Small press shops and vehicle-body suppliers trim formed sheet parts and cut flat blanks in short runs. Hand plasma cutting leaves edges to grind, and a flat-bed laser can't follow a formed flange. They need a gantry-mounted laser cutting robot arm over a table that draws the fumes down and holds the work.

One operator loads by hand or hoist, working one shift in dust and spatter. The cell must come through an ordinary workshop door in sections. The customer supplies the laser source, chiller, controller, gas panel, extractor and light-tight cabin.

The maker builds special machines. It has cutting, forming, welding, machining and painting in house. It buys castings, forgings, extrusions, mouldings, gears, heat treatment and standard drives from regular suppliers.

| Need | Target or limit |
|---|---|
| Output | 60 cells a year |
| Works cost, without the customer's units | €70,000 or less |
| Area cut with the nozzle pointing down | 1.8 x 1.1 m, parts up to 300 mm high |
| Load on the table | 3,000 N |
| Height of the work support | 600 to 800 mm |
| Payload at the wrist, head included | 20 kg |
| Repeatability at the nozzle | ±0.2 mm |
| Portal | 4.5 m long and 3.6 m high at most |
| Mass, all steelwork and arm | 3,000 kg at most |
| Assist gas | 10 bar at a 1.5 mm nozzle |
| Supply | 400 V, 8.2 kW for the arm's motors |
| Arm's protection | IP54 |
| Must fit | floor anchors M24; extraction hose 210 mm inside; tool face ISO 9409-1-50-4-M6; QBH laser fibre |

**Design reasoning**

**What the work area asks of the arm**

I hang the arm over the middle of the table, so the farthest corner lies √(900² + 550²) = 1,055 mm from its vertical axis. The slat tips stand at 692 mm, and wrist and head take 236 mm above the nozzle. With the shoulder at 2,150 mm, the wrist must work 1,222 mm below it. The shoulder stands 75 mm out from the turning axis, so with the wrist straight above that corner the arm must span √(980² + 1,222²) = 1,566 mm.

An upper arm of 780 mm, and a forearm of 810 mm offset by 250 mm, span 780 + √(810² + 250²) = 1,628 mm. The offset also lets the forearm fold back beside the upper arm.

**Fixed arm or travelling carriage**

A carriage along the beam would bring the arm over each part of the table. It would then need only √(475² + 1,222²) = 1,311 mm of span. That shortens the arm by 16%, but adds guides, a rack, a seventh drive and a cable chain, all in the dust. The cost limit decides for a fixed mount.

**A portal that resists twist**

When the arm swings across the beam, it twists it. The beam is therefore a closed S355 box, 350 x 320 x 12 mm. Its torsion constant is 4 x (338 x 308)² x 12 / 1,292 = 403 x 10⁶ mm⁴. An open section with the same walls has about 0.7 x 10⁶.

Hard acceleration at the shoulder is estimated at 2,050 N m. Half goes to each end, so the beam turns 1.025 x 10⁶ x 1,800 / (80,000 x 403 x 10⁶) = 0.057 mrad. That is 0.13 mm at the nozzle, 2.35 m below. The arm's side force, 0.89 m under the beam's middle, and the columns add to it. Cutting passes should run at steady speed.

The columns are 330 mm square boxes at 3,600 mm centres. Each is joined to the beam by six M20 screws and two 16 mm dowels, so the portal travels in three pieces and goes back together in the same place. Each foot has six 25 mm holes for the M24 anchors.

**Shoulder and elbow between two cheeks**

A single-sided joint is cheaper, but puts the whole tilting load on the reducer's bearing and, unless the reducer is hollow, leaves the cables outside. I use a drum between two cheeks. The motor and a cycloidal reducer fill the drum and drive the far cheek. A thin bearing on a hollow trunnion joins the drum to the near cheek, and the cables pass through the trunnion's 132 mm bore.

Two rigid supports would fight each other. The trunnion therefore has 0.6 mm of play in its cheek and is tightened last, once the reducer has set the axis. Its bearing ring can float 0.5 mm endways.

**Six drives**

| Axis | Estimated need in acceleration, N m | Motor rating x ratio, N m | Allowed continuous / peak, N m |
|---|---|---|---|
| A1 | 1,100 | 8 x 137.7 = 1,101 | 850 / 2,400 |
| A2 | 2,050 | 9.8 x 161 = 1,578 | 1,225 / 3,000 |
| A3 | 950 | 4.9 x 141 = 691 | 550 / 1,500 |
| A4 | 100 | 1.9 x 80.8 = 153 | 76 / 216 |
| A5 | 95 | 1.27 x 80 = 102 | 63 / 137 |
| A6 | 15 | 0.64 x 50 = 32 | 21 / 56 |

Peaks cover acceleration; holding is the harder case at A2. The payload alone asks 20 x 9.81 x 1.81 = 355 N m at full stretch. With the arm's own weight the estimate is 1,207 N m, against 1,225 continuous.

A1 and A4 use a spur pair beside a hollow reducer, which leaves the centre free for cables. Belts drive A5 and A6, so their motors sit back in the forearm. At the mount, with the arm over a corner of the base, A2's peak alone adds 3,000 / 0.402 = 7.5 kN to one M20 screw. The arm's side forces add to it, but a screw of that size in class 8.8 bears 245 x 600 = 147 kN.

**Castings at sixty a year**

The links are hollow, with rooms that a cutter can't reach from outside. Welded links would need many fitted plates and would distort near the reducer seats. Die-casting tools would have to be paid back over very few parts. Sand casting suits: A356 aluminium for the links from the upper arm on, ductile iron for the turret, grey iron for the base. It asks for draft, cores with openings, and about 3 mm of stock on most machined faces.

Motors, reducers, bearings, cutting head, collision sensor and rotary feed-through are bought.

**A table that can be burnt and renewed**

The laser damages whatever holds the work, so 45 loose slats stand in three loose combs on three welded bearers. I check each with the full 3,000 N at one point:

- Slat, 540 mm span, 68 mm deep under its teeth: 3,000 x 540 / 4 / 2,343 = 173 MPa.
- Comb, 60 mm deep under its slots, taken as one span of 1,072 mm because its far end can lift: 3,000 x 1,072 / 4 / 3,810 = 211 MPa.
- Bearer, 1,394 mm span, 65 mm deep at its middle slot: 3,000 x 1,394 / 4 / 6,711 = 156 MPa.

All stay under the 235 MPa yield of S235. But a single slat, 3 mm thick, buckles sideways at 16.9 x √(33 x 10⁶ x 51 x 10⁶) / 540² = 2,400 N at most, so the full load must rest on two or more. A slotted duct along the middle draws air from both sides, and four trays beside it catch the slag. Box rails, fork pockets and lifting eyes make the table a unit that can be moved alone.

**Gas and cables through the joints**

At 10 bar gauge a 1.5 mm nozzle passes 0.0404 x 1.10 x 10⁶ x 1.77 x 10⁻⁶ / √293 = 4.6 g/s. In a 4 mm bore that is about 28 m/s, so every fitting keeps that bore. The loss to the head is estimated at 1.4 bar. The panel is set to 11.5 bar at the base, where the connector is rated for 15.

The lines run inside the arm and are clipped on both sides of A1 to A4, so twist can't reach a plug. At A6 a rotary feed-through takes gas, signals and earth. The laser fibre stays outside, on a balancer and holders still to be chosen; beam, elbow and head plate have threads for them.

**Building and servicing it**

The portal goes up first. The arm is built on the bench from base to wrist, with its harness threaded as each joint closes, then lifted onto two dowels and four screws. The connector box and the head follow. The table comes last, with its trays, combs and slats already in it, and is levelled and earthed to the portal.

The A1 motor comes out through a hatch in the base. The encoder battery has its own lid, so changing it exposes no 400 V contact. The A2 motor comes out only with its reducer, while the arm hangs in a sling. Forearm and spigot are reamed together and must be replaced as a pair.

**Check against the brief**

- Output: sand casting, cut sheet and sawn sections suit 60 a year.
- Cost: not costed; quotes and shop hours must be summed against the €70,000 before release. The fixed mount, sand castings and bought drives serve it.
- Area: within the arm's reach with the head turned outward, but to be tested with the laser fibre fitted, as that narrows the axes' ranges. The nozzle stands 135 mm beside the wrist's axis, so the worst corner then needs √(845² + 1,222²) = 1,486 mm of the 1,628 available. Turned inward, the head needs 1,654 mm there, 26 mm too much. Low cuts close beside tall parts are to be tested.
- Table load: met when spread over two slats or more, 211 MPa at worst, in a comb.
- Support height: met, 692 mm.
- Payload: not shown yet. With its centre on the A6 axis, 50 mm from the tool face, the estimate leaves 1.5% in hand at A2; to be tested. The links must be weighed first, and if they are heavier than estimated, lightened or given a larger A2 reducer.
- Repeatability: not shown; the reducers' lost motion and the portal's give must be summed at the nozzle, then tested.
- Portal: met, 4,030 mm long and 3,200 mm high.
- Mass: met by estimate, 2,500 kg; to be weighed.
- Gas: 10 bar expected at the head; to be tested. If it falls short, the panel must be set higher, below its relief valve's 13.5 bar.
- Supply: met, 400 V motors of 8.2 kW in all.
- IP54: covers are bedded on sealant; to be tested.
- Anchors, hose, tool face and fibre socket: met, with 25 mm holes, a 210 mm spigot, four M6 on 50 mm and a QBH socket.
- Fumes: the airflow is to be worked out with the customer's extractor.
- Door: the widest section is the table, 1,400 mm wide and 710 mm high; the customer has yet to confirm the doorway.

Some weak spots remain. The arm reaches 1,830 mm to its flange, but the columns' inner faces are 1,635 mm from its axis, so the controller must keep it clear. The polyurethane stops suit teaching speed only; at full speed the arm relies on safety-rated limits. The controller is the customer's, so whether it has these limits, and can guard the columns, must be asked before release. Slag also lands on the duct's flat roof and must be swept off.

design.py (build123d, millimetres) builds the pieces and their assembly, and ends with product, the parts list, where each made piece names the folder of its shop programs. Its other words: bodies: what moves as one, the first standing still; joins: how the copies of a body hold; joints: a tree, each at 0 in the pose drawn; stops: copies that meet at the end of a range; couples: gears, screws, belts and cables; followers: pushed along until they touch; cables: drawn only; order: each copy with the way it comes from, and how far; show: about six seconds of the product at work; stands: false if it is held, hung or bolted down; mounted: what a wall, door or bench holds; pushed: stays until it is moved on; carries: the load of its use; yearly: how many are made in a year; spec: the ratings, loads, sizes and flows of such a product; drives: what moves each axis; tools: tool points with their payload; tolerances: datums, sizes and fits that matter, by piece. Part 1 of 5:

FILE: design.py
"""Portal laser cutting robot: a six-axis arm hangs from a welded portal over a downdraught table."""

import functools
import math
from bisect import bisect
from itertools import accumulate
from typing import NamedTuple

from build123d import *


def ring(pcd, count, start=0.0, about=(0, 0)):
    """The places of a bolt circle."""
    turns = [math.radians(start + 360 * k / count) for k in range(count)]
    return [(about[0] + pcd / 2 * math.cos(t), about[1] + pcd / 2 * math.sin(t)) for t in turns]


def corners(a, b, about=(0, 0)):
    """Four places, a and b to each side."""
    return [(about[0] + i * a, about[1] + j * b) for i, j in ((1, 1), (-1, 1), (-1, -1), (1, -1))]


def row(count, pitch):
    """Evenly spaced places about 0."""
    return [(k - (count - 1) / 2) * pitch for k in range(count)]


class Bolts(NamedTuple):
    """A bolt circle: diameter, count, thread and first angle."""
    pcd: float
    count: int
    m: int
    start: float = 0

    def spots(self, about=(0, 0)):
        return ring(self.pcd, self.count, self.start, about)


class Reducer(NamedTuple):
    """A flanged reducer: z = 0 is its seat, the body lies depth below it and the output face out_z above."""
    name: str
    ratio: int
    od: float
    flange: float
    bolts: Bolts
    body: float
    depth: float
    out_z: float
    out_d: float
    out_bolts: Bolts
    shaft: float
    bore: float
    grams: tuple  # case, output, input
    in_d: float = 0
    in_z: float = 0
    in_bolts: Bolts = None

    @property
    def cycloidal(self):
        return self.name.startswith("cycloidal")

    @property
    def geared(self):
        """It takes an input gear on the motor's shaft, and has no hollow input."""
        return not self.in_bolts

    @property
    def pilot(self):
        """The recess round the shaft in a strain wave unit's output face, which centres the next link."""
        return self.shaft + 5


class Plug(NamedTuple):
    """A keyed, angled motor plug: its thread, its ring, and its arm's diameter, height over the motor's rear face and reach."""
    m: int
    d: float
    gland: float
    high: float
    arm: float


class Servo(NamedTuple):
    """A flanged servo motor: z = 0 is its flange face, and the shaft points to +z."""
    name: str
    frame: float
    length: float
    pilot: float
    bolts: Bolts
    flange: float
    shaft: float
    shaft_l: float
    can: float  # encoder's diameter
    can_l: float
    brake_l: float
    kg: float
    plug: Plug

    @property
    def socket(self):
        """Its one socket stands on the rear face, beside the encoder."""
        return -(self.can + self.plug.d + 1) / 2, 0, self.can_l - self.length


class Clip(NamedTuple):
    """A bar into which lines snap: their lanes (offset, diameter) and how high these lie, its own height, and its screws' places and thread."""
    lanes: list
    lane_z: float
    high: float
    screws: list
    m: int


class Lug(NamedTuple):
    """A bare ring terminal: its screw, its palm's width and thickness, its length from the screw, and its tube."""
    m: int
    palm: float
    t: float
    length: float
    tube: float


class Gears(NamedTuple):
    module: float
    pinion: int
    wheel: int
    face: float

    @property
    def centres(self):
        return self.module * (self.pinion + self.wheel) / 2


# ---------------------------------------------------------------- standards
SIDES = (-1, 1)
MIDDLE = [(0, 0)]
PITCH = {3: 0.5, 4: 0.7, 5: 0.8, 6: 1, 8: 1.25, 10: 1.5, 12: 1.75, 16: 2, 20: 2.5}
CLEAR = {3: 3.4, 4: 4.5, 5: 5.5, 6: 6.6, 8: 9, 10: 11, 12: 13.5, 16: 17.5, 20: 22}
HEAD = {3: 5.5, 4: 7, 5: 8.5, 6: 10, 8: 13, 10: 16, 12: 18, 16: 24, 20: 30}  # ISO 4762
SINK = {3: 6.5, 4: 8, 5: 10, 6: 11, 8: 15, 10: 18, 12: 20}
HEX_KEY = {3: 2.5, 4: 3, 5: 4, 6: 5, 8: 6, 10: 8, 12: 10, 16: 14, 20: 17}
KEY = {14: (5, 2, 2.3), 24: (8, 3, 3.3), 28: (8, 3, 3.3)}  # DIN 6885 by shaft: width, height over the shaft, depth in the hub
SHAFT_END = {24: (8, 19), 28: (10, 22)}  # DIN 332 DS by shaft: the thread in its end, and how deep
LEAD = 0.6  # lead-in chamfers
BREAK, PLATE_R = 0.3, 3  # off the cut edges of plate, sheet and tube that a hand meets, and the corners of thick plate
PLAY, WIDE_PLAY = 0.08, 0.12  # off each spigot that is pushed home by hand: up to 120 across, and over
TRUE_PLAY = 0.04  # h6 in H7: off the spigots that set a joint's axis
TIGHT = 0.04  # interference of the wrist bearing's seat; twice that in the drums, and a quarter of it at the small bearings
FLOAT, END_FLOAT = 0.05, 0.5  # play of a support bearing's free ring, across and along: the reducer's own bearing locates each joint
CHEEK_FLOAT = 0.03  # g6: the cheek bearing's ring on its ground trunnion; the bearing's own clearance takes up the run-out of the adaptor's two fits
ALIGN = 0.6  # play of the trunnion in the cheek, where it finds the drum's axis before it is screwed tight
DIAMOND_PLAY, DIAMOND_LAND, DIAMOND_WAIST = 0.04, 0.25, 0.75  # a diamond pin's head: so much under its hole; its lands and its waist, in diameters. It takes up 0.08 each way between two holes
DIAMOND_TIGHT = 0.02  # p6 in H7: its shank. Floors and shoulders also shut each diamond pin in, so none can work out
CORD, GLAND, GLAND_L = 2.5, 2, 3.2  # O-rings, and their room at a fixed face
GRIND = 0.1  # left a side on what is ground
LUG, SMALL_LUG = Lug(6, 10, 1.7, 18, 5.5), Lug(4, 8, 1.6, 14, 4.2)  # for earth leads of 6 and 2.5 mm2
LUG_WASHER, LUG_NUT_H = (6.4, 11, 0.7), 5.2  # toothed, DIN 6798 A
GREASE_WAY = 5  # behind each nipple, DIN 71412 A
PORT_M, PORT_PITCH, PORT_L, PLUG_SUNK = 8, 1, 8, 1  # each grease outlet is shut by a sunk taper plug, DIN 906 M8x1
MARK_D, MARK_DEEP = 3, 3  # zero marks: across each joint two pips line up under a gauge, to master its encoder
DRESS_M, DRESS_PITCH = 8, 40  # pairs of threads on beam, elbow and head plate for the holders of the laser's fibre conduit
GREASE_NIPPLE_D = 6  # thread, major diameter
GREASE_NIPPLE_DEEP = 5.5  # length of the thread
GREASE_NIPPLE_AF = 7  # hexagon, across flats
GREASE_NIPPLE_BODY = 3  # height of the hexagon
GREASE_NIPPLE_ANGLE = 0  # the head's lean from the thread's axis
GREASE_NIPPLE_Z = 3  # height at which the head's axis leaves the thread's
GREASE_NIPPLE_OUT = 0  # along the head's axis to its foot
GREASE_NIPPLE_HEAD = 6.5  # diameter of the head's bead, which the coupler grips
STOCK = 3  # machining stock on castings
DRAFT = math.tan(math.radians(1.5))
BLEND, CHEEK_ROUND = 8, 14  # inside corners of castings, and the far cheeks' edges

# ---------------------------------------------------------------- portal
HEIGHT, SPAN = 3200, 3600
BEAM_L, BEAM_W, BEAM_H = 3950, 350, 320
COLUMN = 330
BOX_WALL, BOX_R = 12, 18
BEAM_Z = HEIGHT - BEAM_H
FOOT_L, FOOT_W, FOOT_T = 430, 600, 31.75
ANCHOR_D, ANCHORS = 25, [(x, s * 250) for x in row(3, 165) for s in SIDES]  # for the site's M24 anchors
CAP_T, CAP_W, CAP_OUT, CAP_IN = 25.4, 550, (BEAM_L - SPAN) / 2, 325  # x runs outward from the column's middle
CAP_Z = BEAM_Z - 2 * CAP_T
CAP_M, CAP_NUT_H, CAP_SCREWS = 20, 18, [(x, s * 235) for x in (-290, -65, 148) for s in SIDES]
CAP_DOWEL, CAP_DOWELS = 16, [(-180, -235), (55, 235)]
GUSSET_T, GUSSET_AT = 15.88, 110
FOOT_GUSSET, CAP_GUSSET, BEAM_GUSSET, KNEE = (125, 420, 25), (108, 320, 25), (98, 170, 15), (158, 320, 20)  # foot, height, tip
KNEE_R = 900
END_T, DIAPHRAGM_X, VENT_D = 9.53, (SPAN - COLUMN) / 2, 120  # diaphragms over the columns' inner walls
DIAPHRAGM_PLAY = 2
PAD_L, PAD_T, PAD_HOLE = 400, 31.5, 120  # the hole is headroom for lifting out the A1 motor
FOOT_EARTH, COLUMN_EARTH = (-190, 190), (30, 1270)  # earth points
BEAM_EARTHS, BEAM_BACK_EARTHS = [(260, 100), (-300, 148)], [(COLUMN_EARTH[0] + s * SPAN / 2, -90) for s in SIDES[::-1]]  # under it for base and duct, and on its back for the columns
MOUNT_Z = BEAM_Z - PAD_T
DUCT_T, DUCT_R, DUCT_W, DUCT_H, DUCT_LIP, DUCT_Y = 1.9, 2, 110, 32, 24, 78
DUCT_L = SPAN / 2 - CAP_IN - PAD_L / 2 - 10
DUCT_X = -(SPAN / 2 - CAP_IN + PAD_L / 2) / 2
DUCT_SECTION = [(s * y, z) for s in SIDES for y, z in [(DUCT_W / 2 + DUCT_LIP, -DUCT_T / 2), ((DUCT_W - DUCT_T) / 2, -DUCT_T / 2), ((DUCT_W - DUCT_T) / 2, DUCT_T / 2 - DUCT_H)][::-s]]  # middle line
DUCT_SCREWS = [(x, s * (DUCT_W + DUCT_LIP) / 2) for x in row(3, 450) for s in SIDES]
DUCT_GATE, DUCT_GATE_Y = 150, DUCT_W / 2 - DUCT_T - DUCT_R - 2  # its back wall is cut away at both ends, where the controller's leads enter and leave
DUCT_EARTH = (430, -DUCT_H / 2)  # in that wall
EDGING, FLOOR_EDGING, WALL_EDGING = (9, 1.8), DUCT_GATE - 4, DUCT_H - 10  # on the gates' edges: depth and wall, and its two lengths
SADDLE_M, SADDLES = 8, [(0, z) for z in row(4, 620)]  # threads in the columns' backs, for the saddles of those leads
BEAM_DRESS = [(PAD_L + x, DUCT_Y) for x in row(2, DRESS_PITCH)]

# ---------------------------------------------------------------- table
TABLE_L, TABLE_W, RIM_Z, SKIRT_Z = 2320, 1400, 665, 162
SHEET, SHEET_R, RIM_W = 3.04, 4, 60
INNER_L, INNER_W = TABLE_L - 2 * SHEET, TABLE_W - 2 * SHEET
RIM_SECTION = [(SHEET / 2, SKIRT_Z), (SHEET / 2, RIM_Z - SHEET / 2), (RIM_W, RIM_Z - SHEET / 2)]  # middle line of a wall and its rim; the outer face lies on 0
WALL_FACES = [("-Y", 0), ("+Z", RIM_Z)]  # its outside and the top of its rim
RIM_NOTCH = (RIM_W + 0.5, SHEET + SHEET_R + 2)  # in the end walls, for the side walls' rims
RAIL_W, RAIL_H, RAIL_WALL, RAIL_Z = 60, 40, 3, 150
FLOOR_Z = RAIL_Z + RAIL_H
LEG, LEG_WALL, LEG_L, LEGS = 80, 8, 110, corners(1085, 635)
FORK_W, FORK_WALL, FORK_L, FORK_X, FORK_Y = 250, 5, 300, 610, 540
SKID_L = TABLE_W - 20
CROSS_X = (-(INNER_L - RAIL_W) / 2, -FORK_X, 0, FORK_X, (INNER_L - RAIL_W) / 2)
FOOT_M, LEVELLER_H, NUT_H = 16, 35, 14.8
SPIGOT_D, SPIGOT_WALL, SPIGOT_L, SPIGOT_Z, SPIGOT_FLANGE, SPIGOT_T = 210, 3, 70, 365, 265, 6.35
SPIGOT_BOLTS, SPIGOT_NUT_H = Bolts(240, 6, 6), 5.2
FLUE_W, FLUE_H, FLUE_SLOT, FLUE_SLOT_Z, FLUE_SLOTS = 340, 292, (150, 50), 170, row(8, 280)  # suction duct
FLUE_L, FLUE_SECTION = INNER_L - 1, [(s * (FLUE_W - SHEET) / 2, z) for s in SIDES for z in (0, FLUE_H - SHEET / 2)[::-s]]
BEARER_T, BEARER_Z, BEARER_H, BEARER_X = 9.53, 490, 100, (-1072, 0, 1072)
COMB_T, COMB_Z, COMB_H, COMB_L, COMB_Y = 6.35, 540, 100, 2190, row(3, 540)
COMB_NOTCH = 15  # the combs are halved over the bearers, which locates the bed and props the bearers apart
SLAT_L, SLAT_Z, SLAT_H, SLAT_X, SLOT_PLAY = 1260, 600, 92, row(45, 47.5), 0.6
TOOTH_PITCH, TOOTH_H, TOOTH_TIP, TOOTH_ROOT = 35, 24, 3, 5
EYE_R, EYE_HOLE, EYE_Z, EYE_Y = 42, 36, 668, 392
EYE_X, EYE_FOOT = BEARER_X[-1] + BEARER_T / 2, BEARER_Z + 10
STAY_W, STAY_H, STAY_RELIEF = INNER_L / 2 - EYE_X - GUSSET_T, RIM_Z - SHEET - EYE_FOOT, (20, 8)  # from each eye to the end wall; corners cut off at the eye's hole and the rim's bend
COMB_EARTH, STAY_EARTH = (COMB_L / 2 - 9, 75), (32, 75)  # beyond the end bearer, out of the laser's way
TRAY_L, TRAY_W, TRAY_H, TRAYS = 1000, 450, 60, corners(535, 400)
TRAY_END_H, HAND_SLOT, HAND_SLOT_Z = 130, (110, 35), 92
TRAY_CORNER = 2 * SHEET + SHEET_R

# ---------------------------------------------------------------- arm: axes and pose
SHOULDER_X, SHOULDER_Z = 75, 2150
UPPER_L, ELBOW_DROP, FORE_L, WRIST_L = 780, 250, 810, 128
A1_POSE, UPPER_POSE, FORE_POSE, A6_POSE = -73, 223.5, -23, 17

# ---------------------------------------------------------------- drives
A1_REDUCER = Reducer("cycloidal reducer, hollow shaft, 59 to 1, 1080 N m, bore 58, lip seals at case and shaft", 59, 222, 20, Bolts(206, 12, 10, 15), 186, 28, 46, 170, Bolts(146, 12, 12), 80, 58, (9500, 7000, 1500), 80, 52, Bolts(69, 6, 5))
A2_REDUCER = Reducer("cycloidal reducer, size 125, 161 to 1, 1225 N m", 161, 221, 22, Bolts(204, 16, 8, 11.25), 182, 22, 48, 160, Bolts(126, 12, 12), 40, 28, (7600, 5900, 400))
A3_REDUCER = Reducer("cycloidal reducer, size 60, 141 to 1, 600 N m", 141, 183, 20, Bolts(168, 12, 8, 15), 152, 18, 42, 124, Bolts(96, 8, 10), 40, 24, (4900, 3700, 300))
A4_REDUCER = Reducer("strain wave reducer, hollow unit 32, 50 to 1, 76 N m, bore 36", 50, 147, 11, Bolts(132, 12, 5, 15), 115, 32.5, 25, 97, Bolts(72, 12, 5), 44, 36, (3060, 900, 400), 54, -39.5, Bolts(45, 6, 4))
A5_REDUCER = Reducer("strain wave reducer, hollow unit 25, 80 to 1, 63 N m, bore 29", 80, 115, 9, Bolts(102, 12, 4, 15), 90, 27.5, 21, 76, Bolts(57, 12, 4, 15), 35, 29, (1428, 420, 200), 42, -33.5, Bolts(35.5, 6, 3))
A6_REDUCER = Reducer("strain wave reducer, hollow unit 20, 50 to 1, 25 N m, bore 21", 50, 95, 8, Bolts(84, 12, 3, 15), 74, 25.5, 19, 62, Bolts(46, 8, 4, 22.5), 26, 21, (938, 276, 120), 34, -31.5, Bolts(27.5, 6, 3))
SERVO = "AC servo motor 400 V {} with 24 V brake, safety-rated absolute encoder and PTC thermal protector"
BIG_PLUG, SMALL_PLUG, SOCKET_L, SOCKET_PITCH = Plug(23, 26, 17, 48, 26), Plug(12, 16, 12, 35, 24), 8, 1
A1_MOTOR = Servo(SERVO.format("2.5 kW 8 N m, flange 100, shaft oil seal,"), 100, 240, 95, Bolts(115, 4, 6, 45), 10, 24, 45, 64, 35, 45, 9, BIG_PLUG)
A2_MOTOR = Servo(SERVO.format("3 kW 9.8 N m, flange 130"), 130, 223, 110, Bolts(145, 4, 8, 45), 12, 28, 60, 76, 35, 45, 11.5, BIG_PLUG)
A3_MOTOR = Servo(SERVO.format("1.5 kW 4.9 N m, flange 100"), 100, 194, 95, Bolts(115, 4, 6, 45), 10, 24, 45, 64, 35, 45, 6.4, BIG_PLUG)
A4_MOTOR = Servo(SERVO.format("0.6 kW 1.9 N m, flange 60, shaft oil seal,"), 60, 146, 50, Bolts(70, 4, 5, 45), 7, 14, 30, 42, 24, 28, 2, SMALL_PLUG)
A5_MOTOR = Servo(SERVO.format("0.4 kW 1.27 N m, flange 60"), 60, 121, 50, Bolts(70, 4, 5, 45), 7, 14, 30, 42, 24, 28, 1.5, SMALL_PLUG)
A6_MOTOR = Servo(SERVO.format("0.2 kW 0.64 N m, flange 60"), 60, 103, 50, Bolts(70, 4, 5, 45), 7, 14, 30, 42, 24, 28, 1.2, SMALL_PLUG)
PILOT_H, UNIT_PILOT_H = 3, 1.5
A1_GEARS, A4_GEARS, BACKLASH = Gears(2, 24, 56, 20), Gears(1.5, 26, 42, 12), 0.1
MITRE_MODULE, MITRE_TEETH, MITRE_TOE, MITRE_BACK, MITRE_HUB, MITRE_END = 1.25, 32, 15, 22, 31, 33
BELT_PITCH, BELT_W, BELT_LAND, BELT_BACK, PULLEY_TEETH, PULLEY_W = 5, 9, 0.572, 1.168, 32, 12  # HTD 5M
PULLEY_R = BELT_PITCH * PULLEY_TEETH / (2 * math.pi)
BIG_BEARING, WRIST_BEARING, SHAFT_BEARING, SEAL = (150, 176, 13), (100, 116, 8), (20, 32, 7), (40, 62, 7)
A1_SEAL, A4_SEAL, A6_SEAL = (50, 58, 4), (30, 37, 4), (15, 21, 3)  # lip seals on the cable tubes, which shut the gear rooms
V_RING, V_LIP = (157, 8), 1.2  # bore and width as fitted, stretched from a bore of 144; how far its lip is bent back
BUFFER_D, A2_BUFFER_H, A3_BUFFER_H, BUFFER_M, BUFFER_STUD = 30, 20, 30, 8, 10

# ---------------------------------------------------------------- base
BASE_L, BASE_W, BASE_R, BASE_WALL, BASE_DRAFT = 236, 306, 12, 8, math.tan(math.radians(1.1))
CASE_Z, CASE_T = 2510, 42
BASE_Z = CASE_Z + CASE_T
BASE_H = MOUNT_Z - BASE_Z
BASE_FLANGE, BASE_FLANGE_T = (330, 344), 25
BASE_SCREWS, BASE_DOWEL, BASE_DOWELS = corners(142, 142), 12, [(143, 60), (-143, -60)]
CASE_M, CASE_SCREWS, CASE_NOTCH, CASE_NOTCH_H, CASE_POST = 12, corners(98, 133), 42, 26, 19
CASE_DOWEL, CASE_DOWELS = 8, [(108, 0), (-108, -60)]
CASE_FLOOR, CASE_SEAT, CASE_HOLE, WHEEL_ROOM, PINION_ROOM = 14, 20, 88, 122, 56
A1_RECESS = 3
A1_MOTOR_AT = (0, A1_GEARS.centres)
A1_CARRIER_SCREWS = [spot for spot in A1_REDUCER.out_bolts.spots() if math.dist(spot, A1_MOTOR_AT) > PINION_ROOM / 2]  # none under the pinion
A1_NIPPLE = (("+Y", BASE_W / 2), (0, 22))
A1_OUTLET = (("+X", BASE_L / 2), (18, 19))
# A1 turns more than once round, so its stop gives way: a screw head on the turret runs in a groove under the gear case, and pushes a pin along a slot onto a pad
DOG_M, DOG_R, DOG_GROOVE = 12, 127, (22, 10)
DOG_AT = (-SHOULDER_X, -DOG_R)
STOP_Y, STOP_TRAVEL, STOP_PIN, STOP_HEAD, STOP_LEDGE, STOP_PLAY, STOP_PAD = -124, 34, 20, 32, 18, 0.4, (12, 18, 22)
STOP_END, STOP_SLOT = STOP_TRAVEL + STOP_HEAD / 2 + STOP_PAD[0], (2 * STOP_TRAVEL + STOP_PIN + 14, STOP_PIN + 2 * STOP_PLAY)
HATCH_Y, HATCH_Z, HATCH, HATCH_WAY = 159, 134, (150, 260), (116, 224)  # for the A1 motor, in the base's back
HATCH_SCREWS = [(s * 67, z) for s in SIDES for z in row(3, 122)]
A1_PLATE, A1_PLATE_T, A1_PLATE_Y, A1_PLATE_SCREWS = (144, 278), 15, -2, [(s * 61, y) for s in SIDES for y in (-98, 96)]  # it also roofs the stop's slot
A1_PLATE_DOWEL, A1_PLATE_SHANK, A1_PLATE_DOWELS = 6, 8, [(s * 62, 66) for s in SIDES]  # the plate lies over the shoulder of its diamond pin's shank
A1_WHEEL_HUB, A1_WHEEL_SEAT, A1_PINION_HUB = 85, 9, (40, 13, 5, 5)  # the pinion's hub: across, long, set screw, from the motor's face
A1_TUBE = (54, 46, 137, 0.09)  # seat, bore, length, interference: it ends 9 beyond the reducer's shaft
TUBE_COLLAR, TUBE_SEAT, TUBE_LIP = (4, 3), 16, 0.8  # more across, and high; the seat's length; off each edge
JBOX_X, JBOX_Y, JBOX_Z = -124, 57, 2687  # the connector box: middle of its seat
JBOX_W, JBOX_H, JBOX_D, JBOX_WALL, JBOX_FLOOR = 124, 268, 45, 6, 12  # without its lids
JBOX_SCREWS, JBOX_SEAT, JBOX_R = corners(JBOX_W / 2 - 8, JBOX_H / 2 - 8), 35, 7
# The box opens outward, and has two rooms with a lid each: one for the 400 V lines, and one for the encoders' cell
POWER_ROOM, POWER_ROOM_AT, CELL_ROOM = (JBOX_W - 2 * JBOX_WALL, 162), (0, -37), (92, 64)
CELL_SLOT, CELL_SLOT_AT, CELL_SLOT_DEEP = (6, 26), (0, 52), 9  # in the wall between them, for the battery line
LID_SEAM, LID_GAP = 56.5, 0.5
BOX_LID_SCREWS, CELL_LID_SCREWS = corners(40, 88, (0, -38)), corners(54, 22, (0, 88))
PLUG_Y, PLUG_Z, PLUG_CUT, PLUG_FLANGE, PLUG_SCREWS = -30, 23, (112, 35), (140, 43), corners(65, 16)  # bulkhead housing 24 B
PLUG_BACK, PLUG_ROOM, PLUG_ROOM_DEEP = 16, (30, 144), 8  # how far its frame stands in, and the recess for it in the floor
WINDOW, WINDOW_AT = (104, 130), (-4, PLUG_Y)  # cable way into the base
HARNESS_WAY, HARNESS_WAY_AT, EARTH_WAY, EARTH_WAY_AT = (36, 116), (38, -28), (32, 72), (-30, -81)  # in the box's floor, over that way and over the earth point
BASE_EARTH, FLANGE_EARTH = (85, 29), (145, 100)  # under the window, and under the flange
BOARD, BOARD_R, BOARD_T, BOARD_AT, BOARD_SCREWS, BOARD_POST, BOARD_PLUG = (80, 56), 2, 1.6, (0, 92), corners(35, 23), 6, (0, 20)
CELL_AT, CELL_HOLES = (20, -13), (10.425, 27.375)  # the plus pin of the holder for a 17335 cell, and its two fixing holes from there

# ---------------------------------------------------------------- the yoke joints A2 and A3
# Each link lies in its XY plane; +Z is the near side, where the cables run, and -Z the reducer's.
JOINT_GAP, CHEEK_T = 4, 22
BARREL_R, BARREL_ROOM_R, LEDGE_T = 147, 134, 22
END_PLATE_D, END_PLATE_T, END_RECESS, END_HOLE, END_BOLTS = 262, 18, 2, 44, Bolts(244, 8, 10, 22.5)
CAP_H, CAP_SEAT, CAP_BOLTS = 19, 7, Bolts(278, 6, 5, 30)
TRUNNION_D, TRUNNION_T, TRUNNION_PILOT, TRUNNION_BORE, TRUNNION_BOLTS = 212, 8, 178, 132, Bolts(196, 12, 6)
ADAPTOR_FLOOR, ADAPTOR_SPIGOT, ADAPTOR_SCREW = 8, 10, 20
# Each reducer's input gear slides onto the key of its motor's shaft, and one screw draws it against that shaft's end
GEAR_SCREW, GEAR_SCREW_SPARE, GEAR_ROOF, GEAR_GAP = 30, 3, 5, 1  # the screw's length, and thread left under its tip; the output's wall over the gear, and the room between them
HUB_WALL, HUB_END, HUB_LIP = 9, 26, 20
# Grease goes in at a nipple under the cap, through the reducer, and out at a plug in the adaptor, which a hole in the barrel reaches at the zero mark
INLET_AT, GALLERY, OUTLET_Z, OUTLET_WAY = (31, 0), (5, 10), 14, 12


class Yoke(NamedTuple):
    """A joint whose drum lies between two cheeks."""
    reducer: Reducer
    motor: Servo
    hub_r: float
    far: float  # the drum's ends
    near: float
    outlet: int  # the grease outlet looks along the upper arm (1) or back (-1)
    taper: float = 0  # the barrel's wall grows by so much toward its ledge, which feeds it as it freezes

    @property
    def seat(self):
        return self.far - self.reducer.depth - ADAPTOR_FLOOR

    @property
    def ledge(self):
        return self.seat - self.reducer.out_z + END_RECESS

    @property
    def rim(self):
        return self.ledge - END_PLATE_T - 2

    @property
    def cheek(self):
        return self.near + JOINT_GAP + CHEEK_T

    @property
    def shaft_end(self):
        """Where the motor's shaft ends, over the reducer's seat."""
        return self.motor.shaft_l - ADAPTOR_SPIGOT - ADAPTOR_FLOOR - self.reducer.depth

    @property
    def gear_seat(self):
        """Where the head of the input gear's screw bears, likewise."""
        return self.shaft_end - SHAFT_END[self.motor.shaft][1] + GEAR_SCREW_SPARE + GEAR_SCREW


A2 = Yoke(A2_REDUCER, A2_MOTOR, 133, -104, 166, 1, 5)
A3 = Yoke(A3_REDUCER, A3_MOTOR, 120, -80, 120, -1)
COVER_WALL = 4.5

# the harness is gripped flat on both sides of A1, A2, A3 and A4, each line in its lane: offset and diameter
LANES = {"A1": (-45, 12), "A2": (49, 12), "A3": (0, 10), "A4": (15, 8), "A5": (26, 8), "A6": (-15, 8), "gas": (-25, 6), "sensor": (-33, 4), "earth": (36.5, 4)}
FORE_LANES = {"motor": (0, LANES["A6"][1]), "gas": (-24, LANES["gas"][1]), "sensor": (-12, LANES["sensor"][1])}
LANE_Z, CLIP_W, CLIP_H, CLIP_SEAT, CLIP_SCREWS = 13, 16, 20, 6, [(-58, 0), (66, 0)]
CABLE_CLIP = Clip(list(LANES.values()), LANE_Z, CLIP_H, CLIP_SCREWS, 5)  # in the box, on the turret and on the elbow
ARM_CLIP = Clip([lane for line, lane in LANES.items() if line != "earth"], LANE_Z, CLIP_H, [(s * 70, 0) for s in SIDES], 5)
FORE_CLIP = Clip(list(FORE_LANES.values()), 8, 14, [(s * 41, 0) for s in SIDES], 4)
CLIP_MOUTH = 25.4 / 32  # of a line's diameter, which gives the sizes of stock end mills
CLIP_GRIP = 0.2  # each lane is so much under its line
BOX_CLIP, TURRET_CLIP, ELBOW_CLIP = (0, PLUG_Y + 2.5), (-SHOULDER_X, 190), (-5, -145)

# turret: outlines as circles (x, y, r) at each height Z, from the parting outward
TURRET_TOP, TURRET_R, TURRET_RECESS = CASE_Z - SHOULDER_Z - 4, 180, 232
TURRET_SEAT = CASE_Z + A1_RECESS - A1_REDUCER.out_z - SHOULDER_Z
TURRET_MID = [(0, 0, 141), (40, 200, 100), (76, 304, 48), (-224, 304, 48), (-150, 160, 130)]
TURRET_NEAR = [
    (0, TURRET_MID),
    (65, [(0, 0, 139), (34, 195, 95), (63, 303, 47), (-211, 303, 47), (-138, 153, 128)]),
    (130, [(0, 0, 137), (25, 186, 88), (42, 302, 45), (-172, 302, 45), (-115, 141, 126)]),
    (A2.cheek + STOCK, [(0, 0, 135), (14, 175, 80), (18, 299, 43), (-114, 300, 42), (-85, 125, 123)])]
TURRET_FAR = [
    (0, TURRET_MID),
    (-65, [(0, 0, 139), (40, 198, 96), (66, 303, 47), (-211, 303, 47), (-138, 153, 128)]),
    (-130, [(0, 0, 137), (40, 192, 91), (46, 299, 45), (-172, 299, 45), (-115, 141, 126)]),
    (-194, [(0, 0, 135), (36, 178, 84), (14, 278, 43), (-110, 280, 42), (-85, 125, 123)])]
ARCH_Y, ARCH_R, ARCH_FAR = 300, 50, -168
TUNNEL_W, TUNNEL_Y, TUNNEL_FAR, TUNNEL_WALL = 244, 215, -118, 9  # the cable box under the arch
TUNNEL_RIB, TUNNEL_RIB_Z, TUNNEL_RIB_T = [(40, 220), (72, 288), (72, 310), (40, 310)], -110, 12  # from that box's front up to the arch
TUNNEL_MOUTH, TUNNEL_MOUTH_Y, TUNNEL_RUN = (104, 52), 254, 245  # the lines run at that height
PRY_SLOT, PRY_SLOT_DEEP = (16, 60), 10  # in the front of the barrel's rim, to lift the cap off its sealant
A2_BUFFERS = [(25, 20), (-130, 20)]  # x, z under the cable box
TURRET_EARTH = (LANES["earth"][0] - SHOULDER_X, 128)
TURRET_COVER = [(0, 1), (14, 2.5), (23, 7), (27, 15)]  # height, and how far in from the cheek's outline
TURRET_COVER_SCREWS = [(120, 8), (48, -110), (-84, -86), (-190, 90), (-165, 232), (-120, 326), (14, 326), (66, 232), (92, 134)]
COVER_SEAT = 12

# upper arm: x, width from and to (toward -Z), depth from and to, fullness, parting
UPPER_ROWS = [(30, -142, 96, -116, 121, 4.5, 0), (130, -136, 90, -110, 118, 5, 0), (250, -124, 76, -108, 109, 5, 0), (400, -118, 66, -109, 103, 5, 0),
              (540, -116, 68, -109, 102, 5, 0), (660, -114, 73, -107, 102, 5, 0), (760, -112, 73, -100, 100, 4.5, 0)]
UPPER_WALL, UPPER_ROOM = 8, (60, 725)
ARM_CLIP_X, ARM_CLIP_Z, ARM_CLIP_BOSS, ARM_CLIP_SEAT = 310, 102, 18, 110  # the clip hangs under two bosses in the near wall, on sunk screws
ARM_CLIP_SCREWS = [(ARM_CLIP_X, y) for y, _ in ARM_CLIP.screws]
SCOOP_ROWS = [(380, 22, 38, 105, 140, 2.5, 125), (470, -18, 52, 88, 150, 2.5, 125), (570, -54, 56, 74, 160, 2.5, 125), (640, -66, 56, 76, 160, 2.5, 125), (700, -66, 52, 96, 160, 2.5, 125)]

# elbow
ELBOW_SIDE = [
    (0, [(0, 0, 133), (-142, -222, 82), (74, -312, 25)]),
    (55, [(0, 0, 131.3), (-138, -216, 79), (74, -304, 24)]),
    (100, [(0, 0, 129.7), (-128, -204, 75), (73, -284, 23)]),
    (A3.cheek + STOCK, [(0, 0, 128), (-111, -189, 68), (70, -249, 22)])]
ELBOW_FACE, ELBOW_WALL, ELBOW_FRONT = 88, 9, 28
BRIDGE_Y, BRIDGE_BACK, BRIDGE_R, BRIDGE_SLOPE = -160, -260, 131.5, 22.5  # top of the bridge between the cheeks; its slope lies along the upper arm when A3 is fully open
BRIDGE_SIN, BRIDGE_COS = math.sin(math.radians(BRIDGE_SLOPE)), math.cos(math.radians(BRIDGE_SLOPE))
ELBOW_FLOOR = [((BRIDGE_R + BRIDGE_Y * BRIDGE_COS) / BRIDGE_SIN, BRIDGE_Y), (BRIDGE_BACK, (BRIDGE_BACK * BRIDGE_SIN - BRIDGE_R) / BRIDGE_COS)]
OPEN_BUFFER = (("+Y", -BRIDGE_R, Rot(0, 0, BRIDGE_SLOPE)), (-250, 20))  # on that slope
ELBOW_DRESS = [(x - 85, -200) for x in row(2, DRESS_PITCH)]  # on the far cheek
ELBOW_MOUTH, ELBOW_MOUTH_AT = (84, 146), (-ELBOW_DROP, -13)  # for the A4 motor
ELBOW_WAY, ELBOW_WAY_AT = (90, 52), (ELBOW_CLIP[0], -207)  # for the cables
ELBOW_COVER_RIM = [(0, 0, 127), (-111, -189, 66), (16, -202, 62)]
ELBOW_COVER = [(0, 0), (15, 3), (28, 12), (38, 28), (43, 48)]
ELBOW_COVER_SCREWS = [(113, 4), (29, 110), (-103, 47), (-137, -94), (-155, -216), (-40, -245), (56, -229), (88, -112)]
NOSE_R, NOSE_EAR, NOSE_FLANGE, NOSE_SEAT, NOSE_L, NOSE_FLOOR = 80, 36, 25, 69, 91, 12
NOSE_SCREWS, NOSE_DOWEL, NOSE_DOWELS = corners(98, 26), 8, [(102, 0), (-102, 0)]
NOSE_POST = (62, 26, 145)  # the A3 buffer's post: along the nose, width, height
A4_NIPPLE = (("+X", NOSE_R + NOSE_EAR + 2), (0, 22))
A4_OUTLET = (("-X", -A4_NIPPLE[0][1]), A4_NIPPLE[1])
A4_MOTOR_AT = (A4_GEARS.centres, 0)
A4_WHEEL_HUB, A4_PINION_HUB = 58, (28, 9, 4, 8)
A4_TUBE = (32, 26, 104, 0.08)
SPIGOT_OD, SPIGOT_BORE, SPIGOT_LONG, SPIGOT_FLOOR, SPIGOT_COLLAR = 108, 84, 50, 10, (132, 6)  # of the forearm
ROOT_DOWEL, ROOT_DOWELS = 6, ring(120, 2, 45)  # in its collar: they clock the forearm and take A4's torque, so both are round, and reamed through collar and forearm together

# forearm, from the wrist centre: x, depth from and to, width from and to, fullness, parting
A4_OUT = ELBOW_FACE + NOSE_SEAT + A4_REDUCER.out_z - FORE_L
FORE_ROOT = A4_OUT + SPIGOT_COLLAR[1]
FORE_ROWS = [(FORE_ROOT - 2 * STOCK, -68, 66, -66, 66, 3, 0), (-580, -78, 67, -69, 69, 4, 0), (-500, -80, 64, -69, 69, 5, 0), (-400, -78, 62, -65, 65, 5.5, 0), (-310, -73, 59, -60, 60, 5.5, 0)]
FORE_WALL, FORE_SIDE, FORE_R = 7, 62, 64
FORE_OUTLINE = [(0, 0, FORE_R), (-335, 35, 26), (-335, -50, 26)]
FORK_GAP, FORK_ROOT, FORK_BOSS = 51, -108, 36.5
REDUCER_CORED, BEARING_CORED, LIP_CORED = 78, 108, 94  # both seats of A5 are cored nearly to size, which keeps their rings light
ROOT_SCREWS, ROOT_SEAT = [(FORE_ROOT + 14, 0), (FORE_ROOT + 36, 0)], 60
ROOT_SIDES = [(way + axis, s) for axis in "ZY" for way, s in (("+", 1), ("-", -1))]  # screwed on four sides, the spigot is drawn tight in its bore: a quarter of the preload takes up the play
A5_CENTRES, A6_CENTRES = 295, 170
FORE_WINDOW, FORE_WINDOW_AT = (214, 66), (-234, 0)
FORE_CLIP_X = (-215, -268)  # a clip bridges the near window and the far one
COUPLING_X, GAS_UNION, SENSOR_COUPLING = -185, (12, 36), (10, 36)  # where the feed-through's tails are joined to the harness: across and long
MOTOR_PLATE, MOTOR_PLATE_T, PLATE_SCREWS, PLATE_SLOT = (68, 94), 6, corners(22, 40), 5
FORE_COVER = [(0, 63, -335, 35, 25), (15, 60.5, -335.5, 35, 23), (30, 55.5, -333, 32, 22), (42, 46, -326, 25, 20), (49, 36, -318, 16, 18)]  # height, front r, rear corners' x, y, r
FORE_COVER_SCREWS = [(x, s * y) for x, y in ((-76, 48), (-235, 48), (-349, 32)) for s in SIDES]
FORE_COVER_SEAT = 8
CLAMP_X, CLAMP_BORE, CLAMP_T, CLAMP_SCREW = -119, 10.4, 1.3, 12  # holds the head's three lines between the A5 belt's runs
GUARD_T, GUARD_R, GUARD_W, GUARD_SCREWS = 1.9, 2, 40, [(-98, s * 13) for s in SIDES]  # carries those lines over the A5 pulley
GUARD_SECTION = [(-106, GUARD_T / 2), (-82, GUARD_T / 2), (-46, 34.5), (-15.5, 34.5)]  # its middle line, over the forearm's side
FORE_EARTH, HEAD_EARTH = (-194, 42), (-60, 8)

# wrist
WRIST_R, WRIST_HALF, WRIST_NECK, WRIST_HEAD_R, A6_SEAT = 47, 35, 66, 49, 96
WRIST_ROOM, WRIST_FACE, WRIST_WEB, NECK_BORE = 68, 33, 22.5, 46  # the A5 reducer sits on the face, and the web lies under it
A5_SEAT = WRIST_FACE + A5_REDUCER.out_z
A5_SCREW_SEAT, A5_TUBE_SEAT, A5_TUBE_COLLAR, CENTRING_L = 26, 25, 5, 4.8
A5_O_RING, A5_GROOVE = (37, 1.5), (37.6, 2)  # in that collar: bore and cord; the groove's floor and width
A5_TUBE, A5_TUBE_MOUTH = (27, 20, 70.5), (23, 20)  # outside, bore, length; its wider end
A5_TUBE_FOOT, A5_TUBE_FLOOR = (28, 36.5), 3  # its closed end reaches down past the A6 axis
A6_TUBE, A6_TUBE_SLOT = (A6_SEAL[0], 13), (3.175, 2.2)  # it stands in that end, and its slot holds the feed-through's shaft still
WRIST_PORTS = [(("+Y", WRIST_R + 1), (0, 0)), (("-Y", -WRIST_R - 1), (0, 0))]  # grease in and out
WRIST_GLAND = (104.4, 3)  # for the O-ring that keeps dust from the wrist bearing
HOUSE_SEAT, HOUSE_T, HOUSE_L, HOUSE_BOSS, HOUSE_BOLTS = 15, 18, 25, 44, Bolts(81, 6, 4, 30)  # mitre shaft's housing
LINE_BORE, A6_BELT_Z, PULLEY_HUB, PULLEY_WEB, SHAFT_FLANGE = 16, -76, (30, 8), 4, (38, 6)
MITRE_HEAD, FLAT, FLAT_L = (23, 2), 0.5, 7  # the mitre shaft's shoulder, and the flat under each set screw of that train
MITRE_SCREW_Z, HUB_Z = (MITRE_BACK + MITRE_HUB) / 2, (PULLEY_W + PULLEY_HUB[1]) / 2
SPACER_Z = MITRE_END + SHAFT_BEARING[2]
SPACER_L = WRIST_HALF + HOUSE_L - SHAFT_BEARING[2] - SPACER_Z
A5_BELT_Z = A5_SEAT - A5_REDUCER.in_z + 1
GROOVE_W, GROOVE_DEEP = 3.175, 2.2
FLANGE_D, FLANGE_RECESS, FLANGE_HOLE, FLANGE_BOLTS, FLANGE_PIN = 63, (31.5, 6), 19, Bolts(50, 4, 6, 45), (6, (25, 0))  # ISO 9409-1-50-4-M6: 63 h8, 31.5 H7, pin 6 H7
FLANGE_SEAT = 7  # of its screws
FLANGE_T = WRIST_L - A6_SEAT - A6_REDUCER.out_z

# cutting head, from the tool flange; z points down
MOUNT_D, MOUNT_T, MOUNT_BOLTS = 72, 20, Bolts(54, 4, 6)
MOUNT_SPIGOT, MOUNT_PILOT, MOUNT_BORE, MOUNT_PIN = 5, (38, 3), 34, (5, ring(58, 1, 22.5)[0])  # pilot and pin locate the head plate
HEAD_PIN_SHANK = 4  # that pin's head stands on the plate
MOUNT_SOCKET = (-45, 5, 4)  # of its switch: angle, height, length
UNION_M, UNION_PITCH, UNION_SEAT, UNION_D, UNION_END, UNION_SHAFT, UNION_PORT_Z = 24, 1.5, 9, 26, 41, 18, 37  # the rotary feed-through in the mount
UNION_FLATS, TAIL_DEEP = (22, 8, 45), 12  # for the spanner: across, high and their angle; how deep the tails are set in its shaft
BUNDLE = {"gas": (-2.2, 0, 6), "sensor": (3.2, 0, 4), "earth": (1.2, 3.4, 3.5)}  # the tails in the wrist's tubes: across, up and diameter
BUNDLE_LOW = 1.5  # its middle lies so far over the two lower ones
GAS_BORE = 4  # of the hose, and of every fitting and passage from the connector to the head
GAS_THREAD, GAS_PITCH, GAS_STUD, GAS_TAP, GAS_HEX = 9.73, 0.907, 5, 7, (13, 5)  # G1/8, ISO 228: a fitting's stud, its port's depth, and its hexagon, across and high
GAS_ELBOW, GAS_ELBOW_TURN = (13, 21, 12.8), 215  # the elbow in the feed-through's end: its hose's height, its reach and its body
NOZZLE_AT, NOZZLE_Z, BEAM_AXIS_Z, HEAD_TURN = (-135, 0), 108, -8, 225
HEAD_PLATE_T, HEAD_PLATE_R, HEAD_HUB_R, LENS_TUBE = 12, 120, 44, 44
HEAD_BLOCK, HEAD_BACK, HEAD_TAPS = (150, 64, 56), 85, corners(48, 22)  # back: from the nozzle's axis to the collimator
HEAD_SCREWS = [tuple((Pos(*NOZZLE_AT) * Rot(0, 0, HEAD_TURN) * Pos(*spot)).position)[:2] for spot in HEAD_TAPS]
HEAD_DRESS = [(NOZZLE_AT[0] + x, 100) for x in row(2, DRESS_PITCH)]
COLLIMATOR, GAS_PORT, FITTING_L, SENSOR_PORT = (70, 58), (20.5, 62), 19, (18, 12, 66)
OPTICS_D, COVER_GLASS = 34, (48, 5)  # that glass shuts the gas room: where it lies, and how thick
GAS_ROOM, GAS_ROOM_Z = 26, 42  # from there on the lens tube's bore is narrower, which seats the glass and gives the gas port its wall
SHIELD_R, SHIELD_FLAT, SHIELD_HOLE, SHIELD_T, SHIELD_Z, SHIELD_H, SHIELD_LIP = 143, 72, 56, 1.9, 82, 39, 10
SHIELD_BOLTS, SHIELD_POST, SHIELD_BEND = Bolts(116, 3, 5, 45), SHIELD_Z - MOUNT_T - HEAD_PLATE_T, 6
SHIELD_NOTCH = 80  # round the A6 axis: the shield gives with the head, and must not meet the feed-through
SHIELD_LINE = [(SHIELD_HOLE / 2, 0), (SHIELD_FLAT, 0), (SHIELD_R - SHIELD_T, SHIELD_H - SHIELD_LIP), (SHIELD_R - SHIELD_T, SHIELD_H)]  # its inside


# ================================================================ machined features
# A face is a direction and a height, ("+Z", 20); places on it are its two other coordinates, in the order x, y, z. A third entry turns a slanted face.
CUTS = []  # the features of the piece last built, for its programs

def slip(d):
    """The size of a spigot that slides into a seat of d."""
    return d - (PLAY if d <= 120 else WIDE_PLAY)


def place(face, spot=(0, 0), down=0.0):
    """The plane at a place on a face, looking out of the metal."""
    (sign, axis), level, *slant = face
    way, k = (1 if sign == "+" else -1), "XYZ".index(axis)
    origin = list(spot)
    origin.insert(k, level - way * down)
    square = Plane(origin, x_dir=(0, 1, 0) if axis == "X" else (1, 0, 0), z_dir=[way * (i == k) for i in range(3)])
    return Plane(slant[0] * square.location) if slant else square


def sink(face, spots, d, depth, above=0.0, lead=0.0, tip=None):
    """Takes away a round hole at each place; tip is a narrower, deeper part of it."""
    r = d / 2
    outline = [(0, above), *([(r + lead, above)] * bool(above)), (r + lead, 0), *([(r, -lead)] * bool(lead)), (r, -depth)]
    outline += [(tip[0] / 2, -depth), (tip[0] / 2, -tip[1]), (0, -tip[1])] if tip else [(0, -depth)]
    cutter = Solid.revolve(Face(Wire.make_polygon([(x, 0, z) for x, z in outline])), 360, Axis.Z).clean()
    with Locations(*[place(face, s) for s in spots]):
        add(cutter, mode=Mode.SUBTRACT)


def bore(face, d, depth, at=(0, 0), above=0.0, fit=False, cored=0.0):
    """A milled round seat; one that fits has a lead-in. above: metal over the face that goes too."""
    CUTS.append(dict(kind="bore", face=face, d=d, depth=depth, spots=[at], above=above, fit=fit, cored=cored))
    sink(face, [at], d, depth, above, LEAD * fit)


def drill(face, d, depth, spots, above=0.0):
    CUTS.append(dict(kind="drill", face=face, d=d, depth=depth, spots=spots, above=above))
    sink(face, spots, d, depth, above)


def counterbore(face, m, depth, spots, above):
    """A screw's hole, with its head's seat on the face and the metal above that sunk away."""
    CUTS.append(dict(kind="spotface", face=face, d=SINK[m], depth=0, spots=spots, above=above))
    CUTS.append(dict(kind="drill", face=face, d=CLEAR[m], depth=depth, spots=spots, above=0, over=above))
    sink((face[0], face[1] + above * (1 if face[0][0] == "+" else -1)), spots, SINK[m], above, tip=(CLEAR[m], above + depth))


def tap(face, m, depth, spots, through=False, pitch=None):
    """A thread; a blind one is drilled two pitches deeper."""
    pitch = pitch or PITCH[m]
    CUTS.append(dict(kind="tap", face=face, d=m, depth=depth, spots=spots, above=0, through=through, pitch=pitch))
    sink(face, spots, m, depth, tip=None if through else (round(m - pitch + 0.01, 1), depth + 2 * pitch))


def port(face, spot, depth):
    """A grease way, tapped for its plug."""
    drill(face, PORT_M - PORT_PITCH, depth, [spot])
    tap(face, PORT_M, PORT_L + 3, [spot], pitch=PORT_PITCH)


def mark(face, spot):
    """One pip of a joint's zero mark."""
    CUTS.append(dict(kind="mark", face=face, d=MARK_D, depth=MARK_DEEP, spots=[spot], above=0))
    add(spin_round([(0, 0), (MARK_D / 2, 0), (MARK_D / 2, -MARK_DEEP), (0, -MARK_DEEP - 0.3 * MARK_D)], place(face, spot)), mode=Mode.SUBTRACT)


def groove(face, r, width, depth):
    """A milled ring groove about the face's middle."""
    CUTS.append(dict(kind="groove", face=face, r=r, width=width, depth=depth, spots=MIDDLE, above=0))
    add(spin_round([(r + a * width / 2, -b * depth) for a, b in ((-1, 0), (1, 0), (1, 1), (-1, 1))], place(face)), mode=Mode.SUBTRACT)


def ream(face, d, depth, spots, through=False):
    """A dowel's hole; a blind one is drilled 1.5 deeper."""
    CUTS.append(dict(kind="ream", face=face, d=d, depth=depth, spots=spots, above=0, through=through))
    sink(face, spots, d, depth, tip=None if through else (d - 0.2 - 0.3 * (d > 13), depth + 1.5))


def ream_together(face, d, depth, spots):
    """A dowel's blind hole that is drilled and reamed through the piece on the face: it ends in the drill's point."""
    CUTS.append(dict(kind="ream", face=face, d=d, depth=depth, spots=spots, above=0, through=False))
    r = d / 2 - 0.1
    add([spin_round([(0, 0), (d / 2, 0), (d / 2, -depth), (r, -depth), (0, -depth - 0.6 * r)], place(face, s)) for s in spots], mode=Mode.SUBTRACT)


def pocket(face, size, r, depth, at=(0, 0), above=0.0):
    """A milled pocket with round corners."""
    CUTS.append(dict(kind="pocket", face=face, size=size, r=r, depth=depth, spots=[at], above=above))
    with BuildSketch(place(face, at, depth), mode=Mode.PRIVATE) as floor:
        RectangleRounded(*size, r)
    extrude(floor.sketch, depth + above, dir=place(face).z_dir, mode=Mode.SUBTRACT)


def skim(face, size, stock, at=(0, 0)):
    """Faces off all that stands over the face within size."""
    CUTS.append(dict(kind="skim", face=face, size=size, depth=0, spots=[at], above=stock))
    with Locations(place(face, at)):
        Box(*size, stock + 1, align=UP, mode=Mode.SUBTRACT)


def dress(*sides, inside=False, only=lambda middle: True):
    """Breaks the cut edges round the faces of a plate or a bent sheet that lie on these sides; a tube's ends inside too. only chooses among them, by their middles."""
    bends, cut = [f.edges() for f in faces().filter_by(GeomType.CYLINDER)], []
    for side in sides:
        plane = place(side)
        for sheet in faces().filter_by(plane).filter_by(lambda f: abs(plane.to_local_coords(f.center()).Z) < 0.01):
            rim = [e for e in (sheet if inside else sheet.outer_wire()).edges() if only(e.center()) and not (e.geom_type == GeomType.LINE and any(e in bend for bend in bends))]
            CUTS.append(dict(kind="break", face=side, sheet=sheet, edges=rim))
            cut += rim
    chamfer(cut, BREAK)


UP = (Align.CENTER, Align.CENTER, Align.MIN)


def spin_round(outline, at=Plane.XY):
    """The solid that an outline of (radius, height) sweeps about the plane's axis."""
    return at * Solid.revolve(Face(Wire.make_polygon([(r, 0, z) for r, z in outline])), 360, Axis.Z)


def turned(outside, inside, lead=LEAD):
    """Revolves a ring from its steps (diameter, from z, to z), outside and inside, with every outer corner chamfered. It is solid where the inside is 0."""
    path = [p for d, a, b in outside for p in ((d / 2, a), (d / 2, b))] + [p for d, a, b in inside[::-1] for p in ((d / 2, b), (d / 2, a))]
    outline = []
    for a, b, c in zip(path[-1:] + path, path, path[1:] + path[:1]):
        u, v = Vector(b) - Vector(a), Vector(c) - Vector(b)
        if b[0] and u.cross(v).Z > 0 and min(u.length, v.length) > 2 * lead:
            outline += [tuple(Vector(b) - u.normalized() * lead)[:2], tuple(Vector(b) + v.normalized() * lead)[:2]]
        else:
            outline.append(b)
    CUTS.append(dict(kind="turned", outline=outline))
    with BuildSketch(Plane.XZ, mode=Mode.PRIVATE) as half:
        Polygon(*outline, align=None)
    revolve(half.sketch.faces(), Axis.Z)


def recess(outside, floor, width, z):
    """A turned groove in an outside diameter, about the height z."""
    CUTS.append(dict(kind="recess", outside=outside, d=floor, width=width, z=z))
    add(spin_round([(r / 2, z + s * width / 2) for r, s in ((floor, -1), (outside + 1, -1), (outside + 1, 1), (floor, 1))]), mode=Mode.SUBTRACT)


def hull(circles, z=0.0, inset=0.0):
    """The face that a band round the circles (x, y, r) encloses, at height z; they are listed anticlockwise."""
    discs = [(Vector(x, y, z), r - inset) for x, y, r in circles]
    turns = [math.atan2((b - a).Y, (b - a).X) - math.acos((p - q) / (b - a).length) for (a, p), (b, q) in zip(discs, discs[1:] + discs[:1])]
    on = lambda k, t: discs[k][0] + Vector(math.cos(t), math.sin(t)) * discs[k][1]
    edges = []
    for k, leaves in enumerate(turns):
        comes = turns[k - 1]
        edges.append(Edge.make_three_point_arc(on(k, comes), on(k, comes + (leaves - comes) % math.tau / 2), on(k, leaves)))
        edges.append(Edge.make_line(on(k, leaves), on((k + 1) % len(discs), leaves)))
    return Face(Wire(edges))


def oblong(size, r, z=0.0, at=(0, 0), inset=0.0):
    return hull([(x, y, r) for x, y in corners(size[0] / 2 - r, size[1] / 2 - r, at)], z, inset)


def lofted(faces, ruled=False):
    return Solid.make_loft([f.outer_wire() for f in faces], ruled)


def bent(points, t, r):
    """The section of a sheet bent along its middle line."""
    with BuildSketch() as section:
        with BuildLine():
            FilletPolyline(*points, radius=r + t / 2)
        trace(line_width=t)
    return section.sketch.clean().face()


# ================================================================ flowing bodies
def section(x, y0, y1, z0, z1, n, mid, slope):
    """The outline across X at x: y0 to y1 wide at height mid, z0 to z1 high. n: 2 an ellipse, 3 full, 6 nearly square; (above, below) if they differ. Both halves lean in from mid by slope, the draft."""
    y, half, edges = (y0 + y1) / 2, (y1 - y0) / 2, []
    for high, power in zip((z1 - mid, z0 - mid), n if isinstance(n, tuple) else (n, n)):
        lean = min(slope * abs(high), 0.6 * half)
        turns = [k * math.pi / 400 for k in range(401)]
        rise = [abs(math.sin(t)) ** (2 / power) if 0 < k < 400 else 0 for k, t in enumerate(turns)]
        fine = [Vector(x, y + (half - lean * r) * math.copysign(abs(math.cos(t)) ** (2 / power), math.cos(t)), mid + high * r) for t, r in zip(turns, rise)]
        run = [0, *accumulate((b - a).length for a, b in zip(fine, fine[1:]))]
        spots = [(bisect(run, s := run[-1] * k / 12) - 1, s) for k in range(1, 12)]
        points = [fine[0], *(fine[i] + (fine[i + 1] - fine[i]) * ((s - run[i]) / (run[i + 1] - run[i])) for i, s in spots), fine[-1]]
        ways = [Vector(0, -lean, way * high).normalized() * (run[-1] / 12) for way in (1, -1)]
        edges.append(Edge.make_spline(points, ways, parameters=list(range(13)), scale=False))
    return Wire(edges)


def even(rows):
    """Rows at even steps, on curves that pass through the given ones and never overshoot them: a loft through uneven sections bulges."""
    flat = [(*r[:5], *(r[5] if isinstance(r[5], tuple) else (r[5], r[5])), r[6]) for r in rows]
    steps = [math.hypot(b[0] - a[0], max(abs(v - u) for u, v in zip(a[1:5], b[1:5]))) for a, b in zip(flat, flat[1:])]
    rates = [[(v - u) / h for u, v in zip(a, b)] for a, b, h in zip(flat, flat[1:], steps)]
    slopes = [rates[0], *([2 * p * q / (p + q) if p * q > 0 else 0 for p, q in zip(a, b)] for a, b in zip(rates, rates[1:])), rates[-1]]
    out, count = [], min(max(round(sum(steps) / 40), 10), 20)
    for i in range(count):
        s, k = i * sum(steps) / (count - 1), 0
        while k < len(steps) - 1 and s > steps[k]:
            s, k = s - steps[k], k + 1
        t, h = s / steps[k], steps[k]
        r = [(1 + 2 * t) * (1 - t) ** 2 * a + t * (1 - t) ** 2 * h * p + t * t * (3 - 2 * t) * b + t * t * (t - 1) * h * q for a, b, p, q in zip(flat[k], flat[k + 1], slopes[k], slopes[k + 1])]
        out.append((*r[:5], (r[5], r[6]), r[7]))
    return out


def body(rows, wall=0.0, between=None, at=Plane.XY):
    """A smooth, drafted solid along X through rows (x, y0, y1, z0, z1, n, mid); with wall, the room inside it; between: only so much of its length."""
    rows = even([(r[0], r[1] + wall, r[2] - wall, r[3] + wall, r[4] - wall, *r[5:]) for r in rows])
    if between:
        kept = [r for r in rows if between[0] + 10 < r[0] < between[1] - 10]
        rows = [(between[0], *kept[0][1:]), *kept, (between[1], *kept[-1][1:])]
    return Solid.make_loft([at * section(*r, DRAFT) for r in rows])


# ================================================================ portal
def box_section(w, h, wall, r, length):
    """A sawn box section along z, about its middle."""
    with BuildPart() as tube:
        with BuildSketch():
            RectangleRounded(w, h, r)
            RectangleRounded(w - 2 * wall, h - 2 * wall, r - wall, mode=Mode.SUBTRACT)
        extrude(amount=length / 2, both=True)
    return tube.part


def make_column():
    with BuildPart() as column:
        add(box_section(COLUMN, COLUMN, BOX_WALL, BOX_R, CAP_Z - FOOT_T))
        tap(("+Y", COLUMN / 2), SADDLE_M, BOX_WALL, SADDLES, through=True)
        tap(("+Y", COLUMN / 2), LUG.m, BOX_WALL, [COLUMN_EARTH], through=True)
    return column.part


def make_beam():
    with BuildPart() as beam:
        add(Rot(0, 90, 0) * box_section(BEAM_H, BEAM_W, BOX_WALL, BOX_R, BEAM_L - 2 * END_T))
        tap(("-Z", -BEAM_H / 2), 6, BOX_WALL, [(DUCT_X + x, DUCT_Y + y) for x, y in DUCT_SCREWS], through=True)
        tap(("-Z", -BEAM_H / 2), DRESS_M, BOX_WALL, BEAM_DRESS, through=True)
        tap(("-Z", -BEAM_H / 2), LUG.m, BOX_WALL, BEAM_EARTHS, through=True)
        tap(("+Y", BEAM_W / 2), LUG.m, BOX_WALL, BEAM_BACK_EARTHS, through=True)
    return beam.part


def make_beam_end():
    with BuildPart() as end:
        with BuildSketch():
            RectangleRounded(BEAM_H, BEAM_W, BOX_R)
        extrude(amount=END_T)
        dress(("+Z", END_T))
    return end.part


def make_diaphragm():
    with BuildPart() as plate:
        with BuildSketch():
            RectangleRounded(BEAM_H - 2 * BOX_WALL - DIAPHRAGM_PLAY, BEAM_W - 2 * BOX_WALL - DIAPHRAGM_PLAY, BOX_R)
            Circle(VENT_D / 2, mode=Mode.SUBTRACT)
        extrude(amount=END_T)
    return plate.part


def make_foot_plate():
    with BuildPart() as plate:
        with BuildSketch():
            RectangleRounded(FOOT_L, FOOT_W, PLATE_R)
        extrude(amount=FOOT_T)
        dress(("+Z", FOOT_T), ("-Z", 0))
        drill(("+Z", FOOT_T), ANCHOR_D, FOOT_T, ANCHORS + MIDDLE)  # the middle hole vents the column
        tap(("+Z", FOOT_T), LUG.m, 12, [FOOT_EARTH])
    return plate.part


def make_cap_plate():
    """The column's cap, and its twin under the beam."""
    top = ("+Z", CAP_T)
    with BuildPart() as plate:
        with BuildSketch(), Locations(((CAP_OUT - CAP_IN) / 2, 0)):
            RectangleRounded(CAP_OUT + CAP_IN, CAP_W, PLATE_R)
        extrude(amount=CAP_T)
        dress(top, ("-Z", 0))
        ream(top, CAP_DOWEL, CAP_T, CAP_DOWELS, through=True)
        drill(top, CLEAR[CAP_M], CAP_T, CAP_SCREWS)
    return plate.part


def dress_gusset():
    """Its two square edges are welded; the others lie open."""
    dress(("+Z", GUSSET_T), ("-Z", 0), only=lambda middle: min(middle.X, middle.Y) > 1)


def gusset(foot, height, tip):
    with BuildPart() as plate:
        with BuildSketch():
            Polygon((0, 0), (foot, 0), (foot, tip / 2), (tip, height), (0, height), align=None)
        extrude(amount=GUSSET_T)
        dress_gusset()
    return plate.part


def make_foot_gusset():
    return gusset(*FOOT_GUSSET)


def make_cap_gusset():
    return gusset(*CAP_GUSSET)


def make_beam_gusset():
    return gusset(*BEAM_GUSSET)


def make_knee():
    foot, height, tip = KNEE
    with BuildPart() as plate:
        with BuildSketch():
            with BuildLine():
                Polyline((tip, height), (0, height), (0, 0), (foot, 0), (foot, tip))
                RadiusArc((foot, tip), (tip, height), KNEE_R)
            make_face()
        extrude(amount=GUSSET_T)
        dress_gusset()
    return plate.part


def make_mounting_pad():
    under = ("-Z", 0)
    with BuildPart() as pad:
        with BuildSketch():
            RectangleRounded(PAD_L, BEAM_W, PLATE_R)
        extrude(amount=PAD_T)
        dress(under, ("+Z", PAD_T))
        sink(under, [A1_MOTOR_AT], PAD_HOLE, PAD_T)
        tap(under, 20, PAD_T, BASE_SCREWS, through=True)
        ream(under, BASE_DOWEL, PAD_T, BASE_DOWELS, through=True)
    return pad.part


def make_cable_duct():
    with BuildPart() as duct:
        extrude(Plane.YZ * bent(DUCT_SECTION, DUCT_T, DUCT_R), DUCT_L / 2, both=True)
        with Locations(*DUCT_SCREWS):
            Hole(CLEAR[6] / 2)
        sink(("+Y", DUCT_W / 2), [DUCT_EARTH], CLEAR[LUG.m], DUCT_T)
        with Locations(*[(s * DUCT_L / 2, DUCT_GATE_Y) for s in SIDES]):
            Box(2 * DUCT_GATE, DUCT_W, 3 * DUCT_H, align=(Align.CENTER, Align.MIN, Align.CENTER), mode=Mode.SUBTRACT)
        dress(("-Z", -DUCT_T), ("-Z", -DUCT_H), ("-Y", -DUCT_W / 2))
    return duct.part
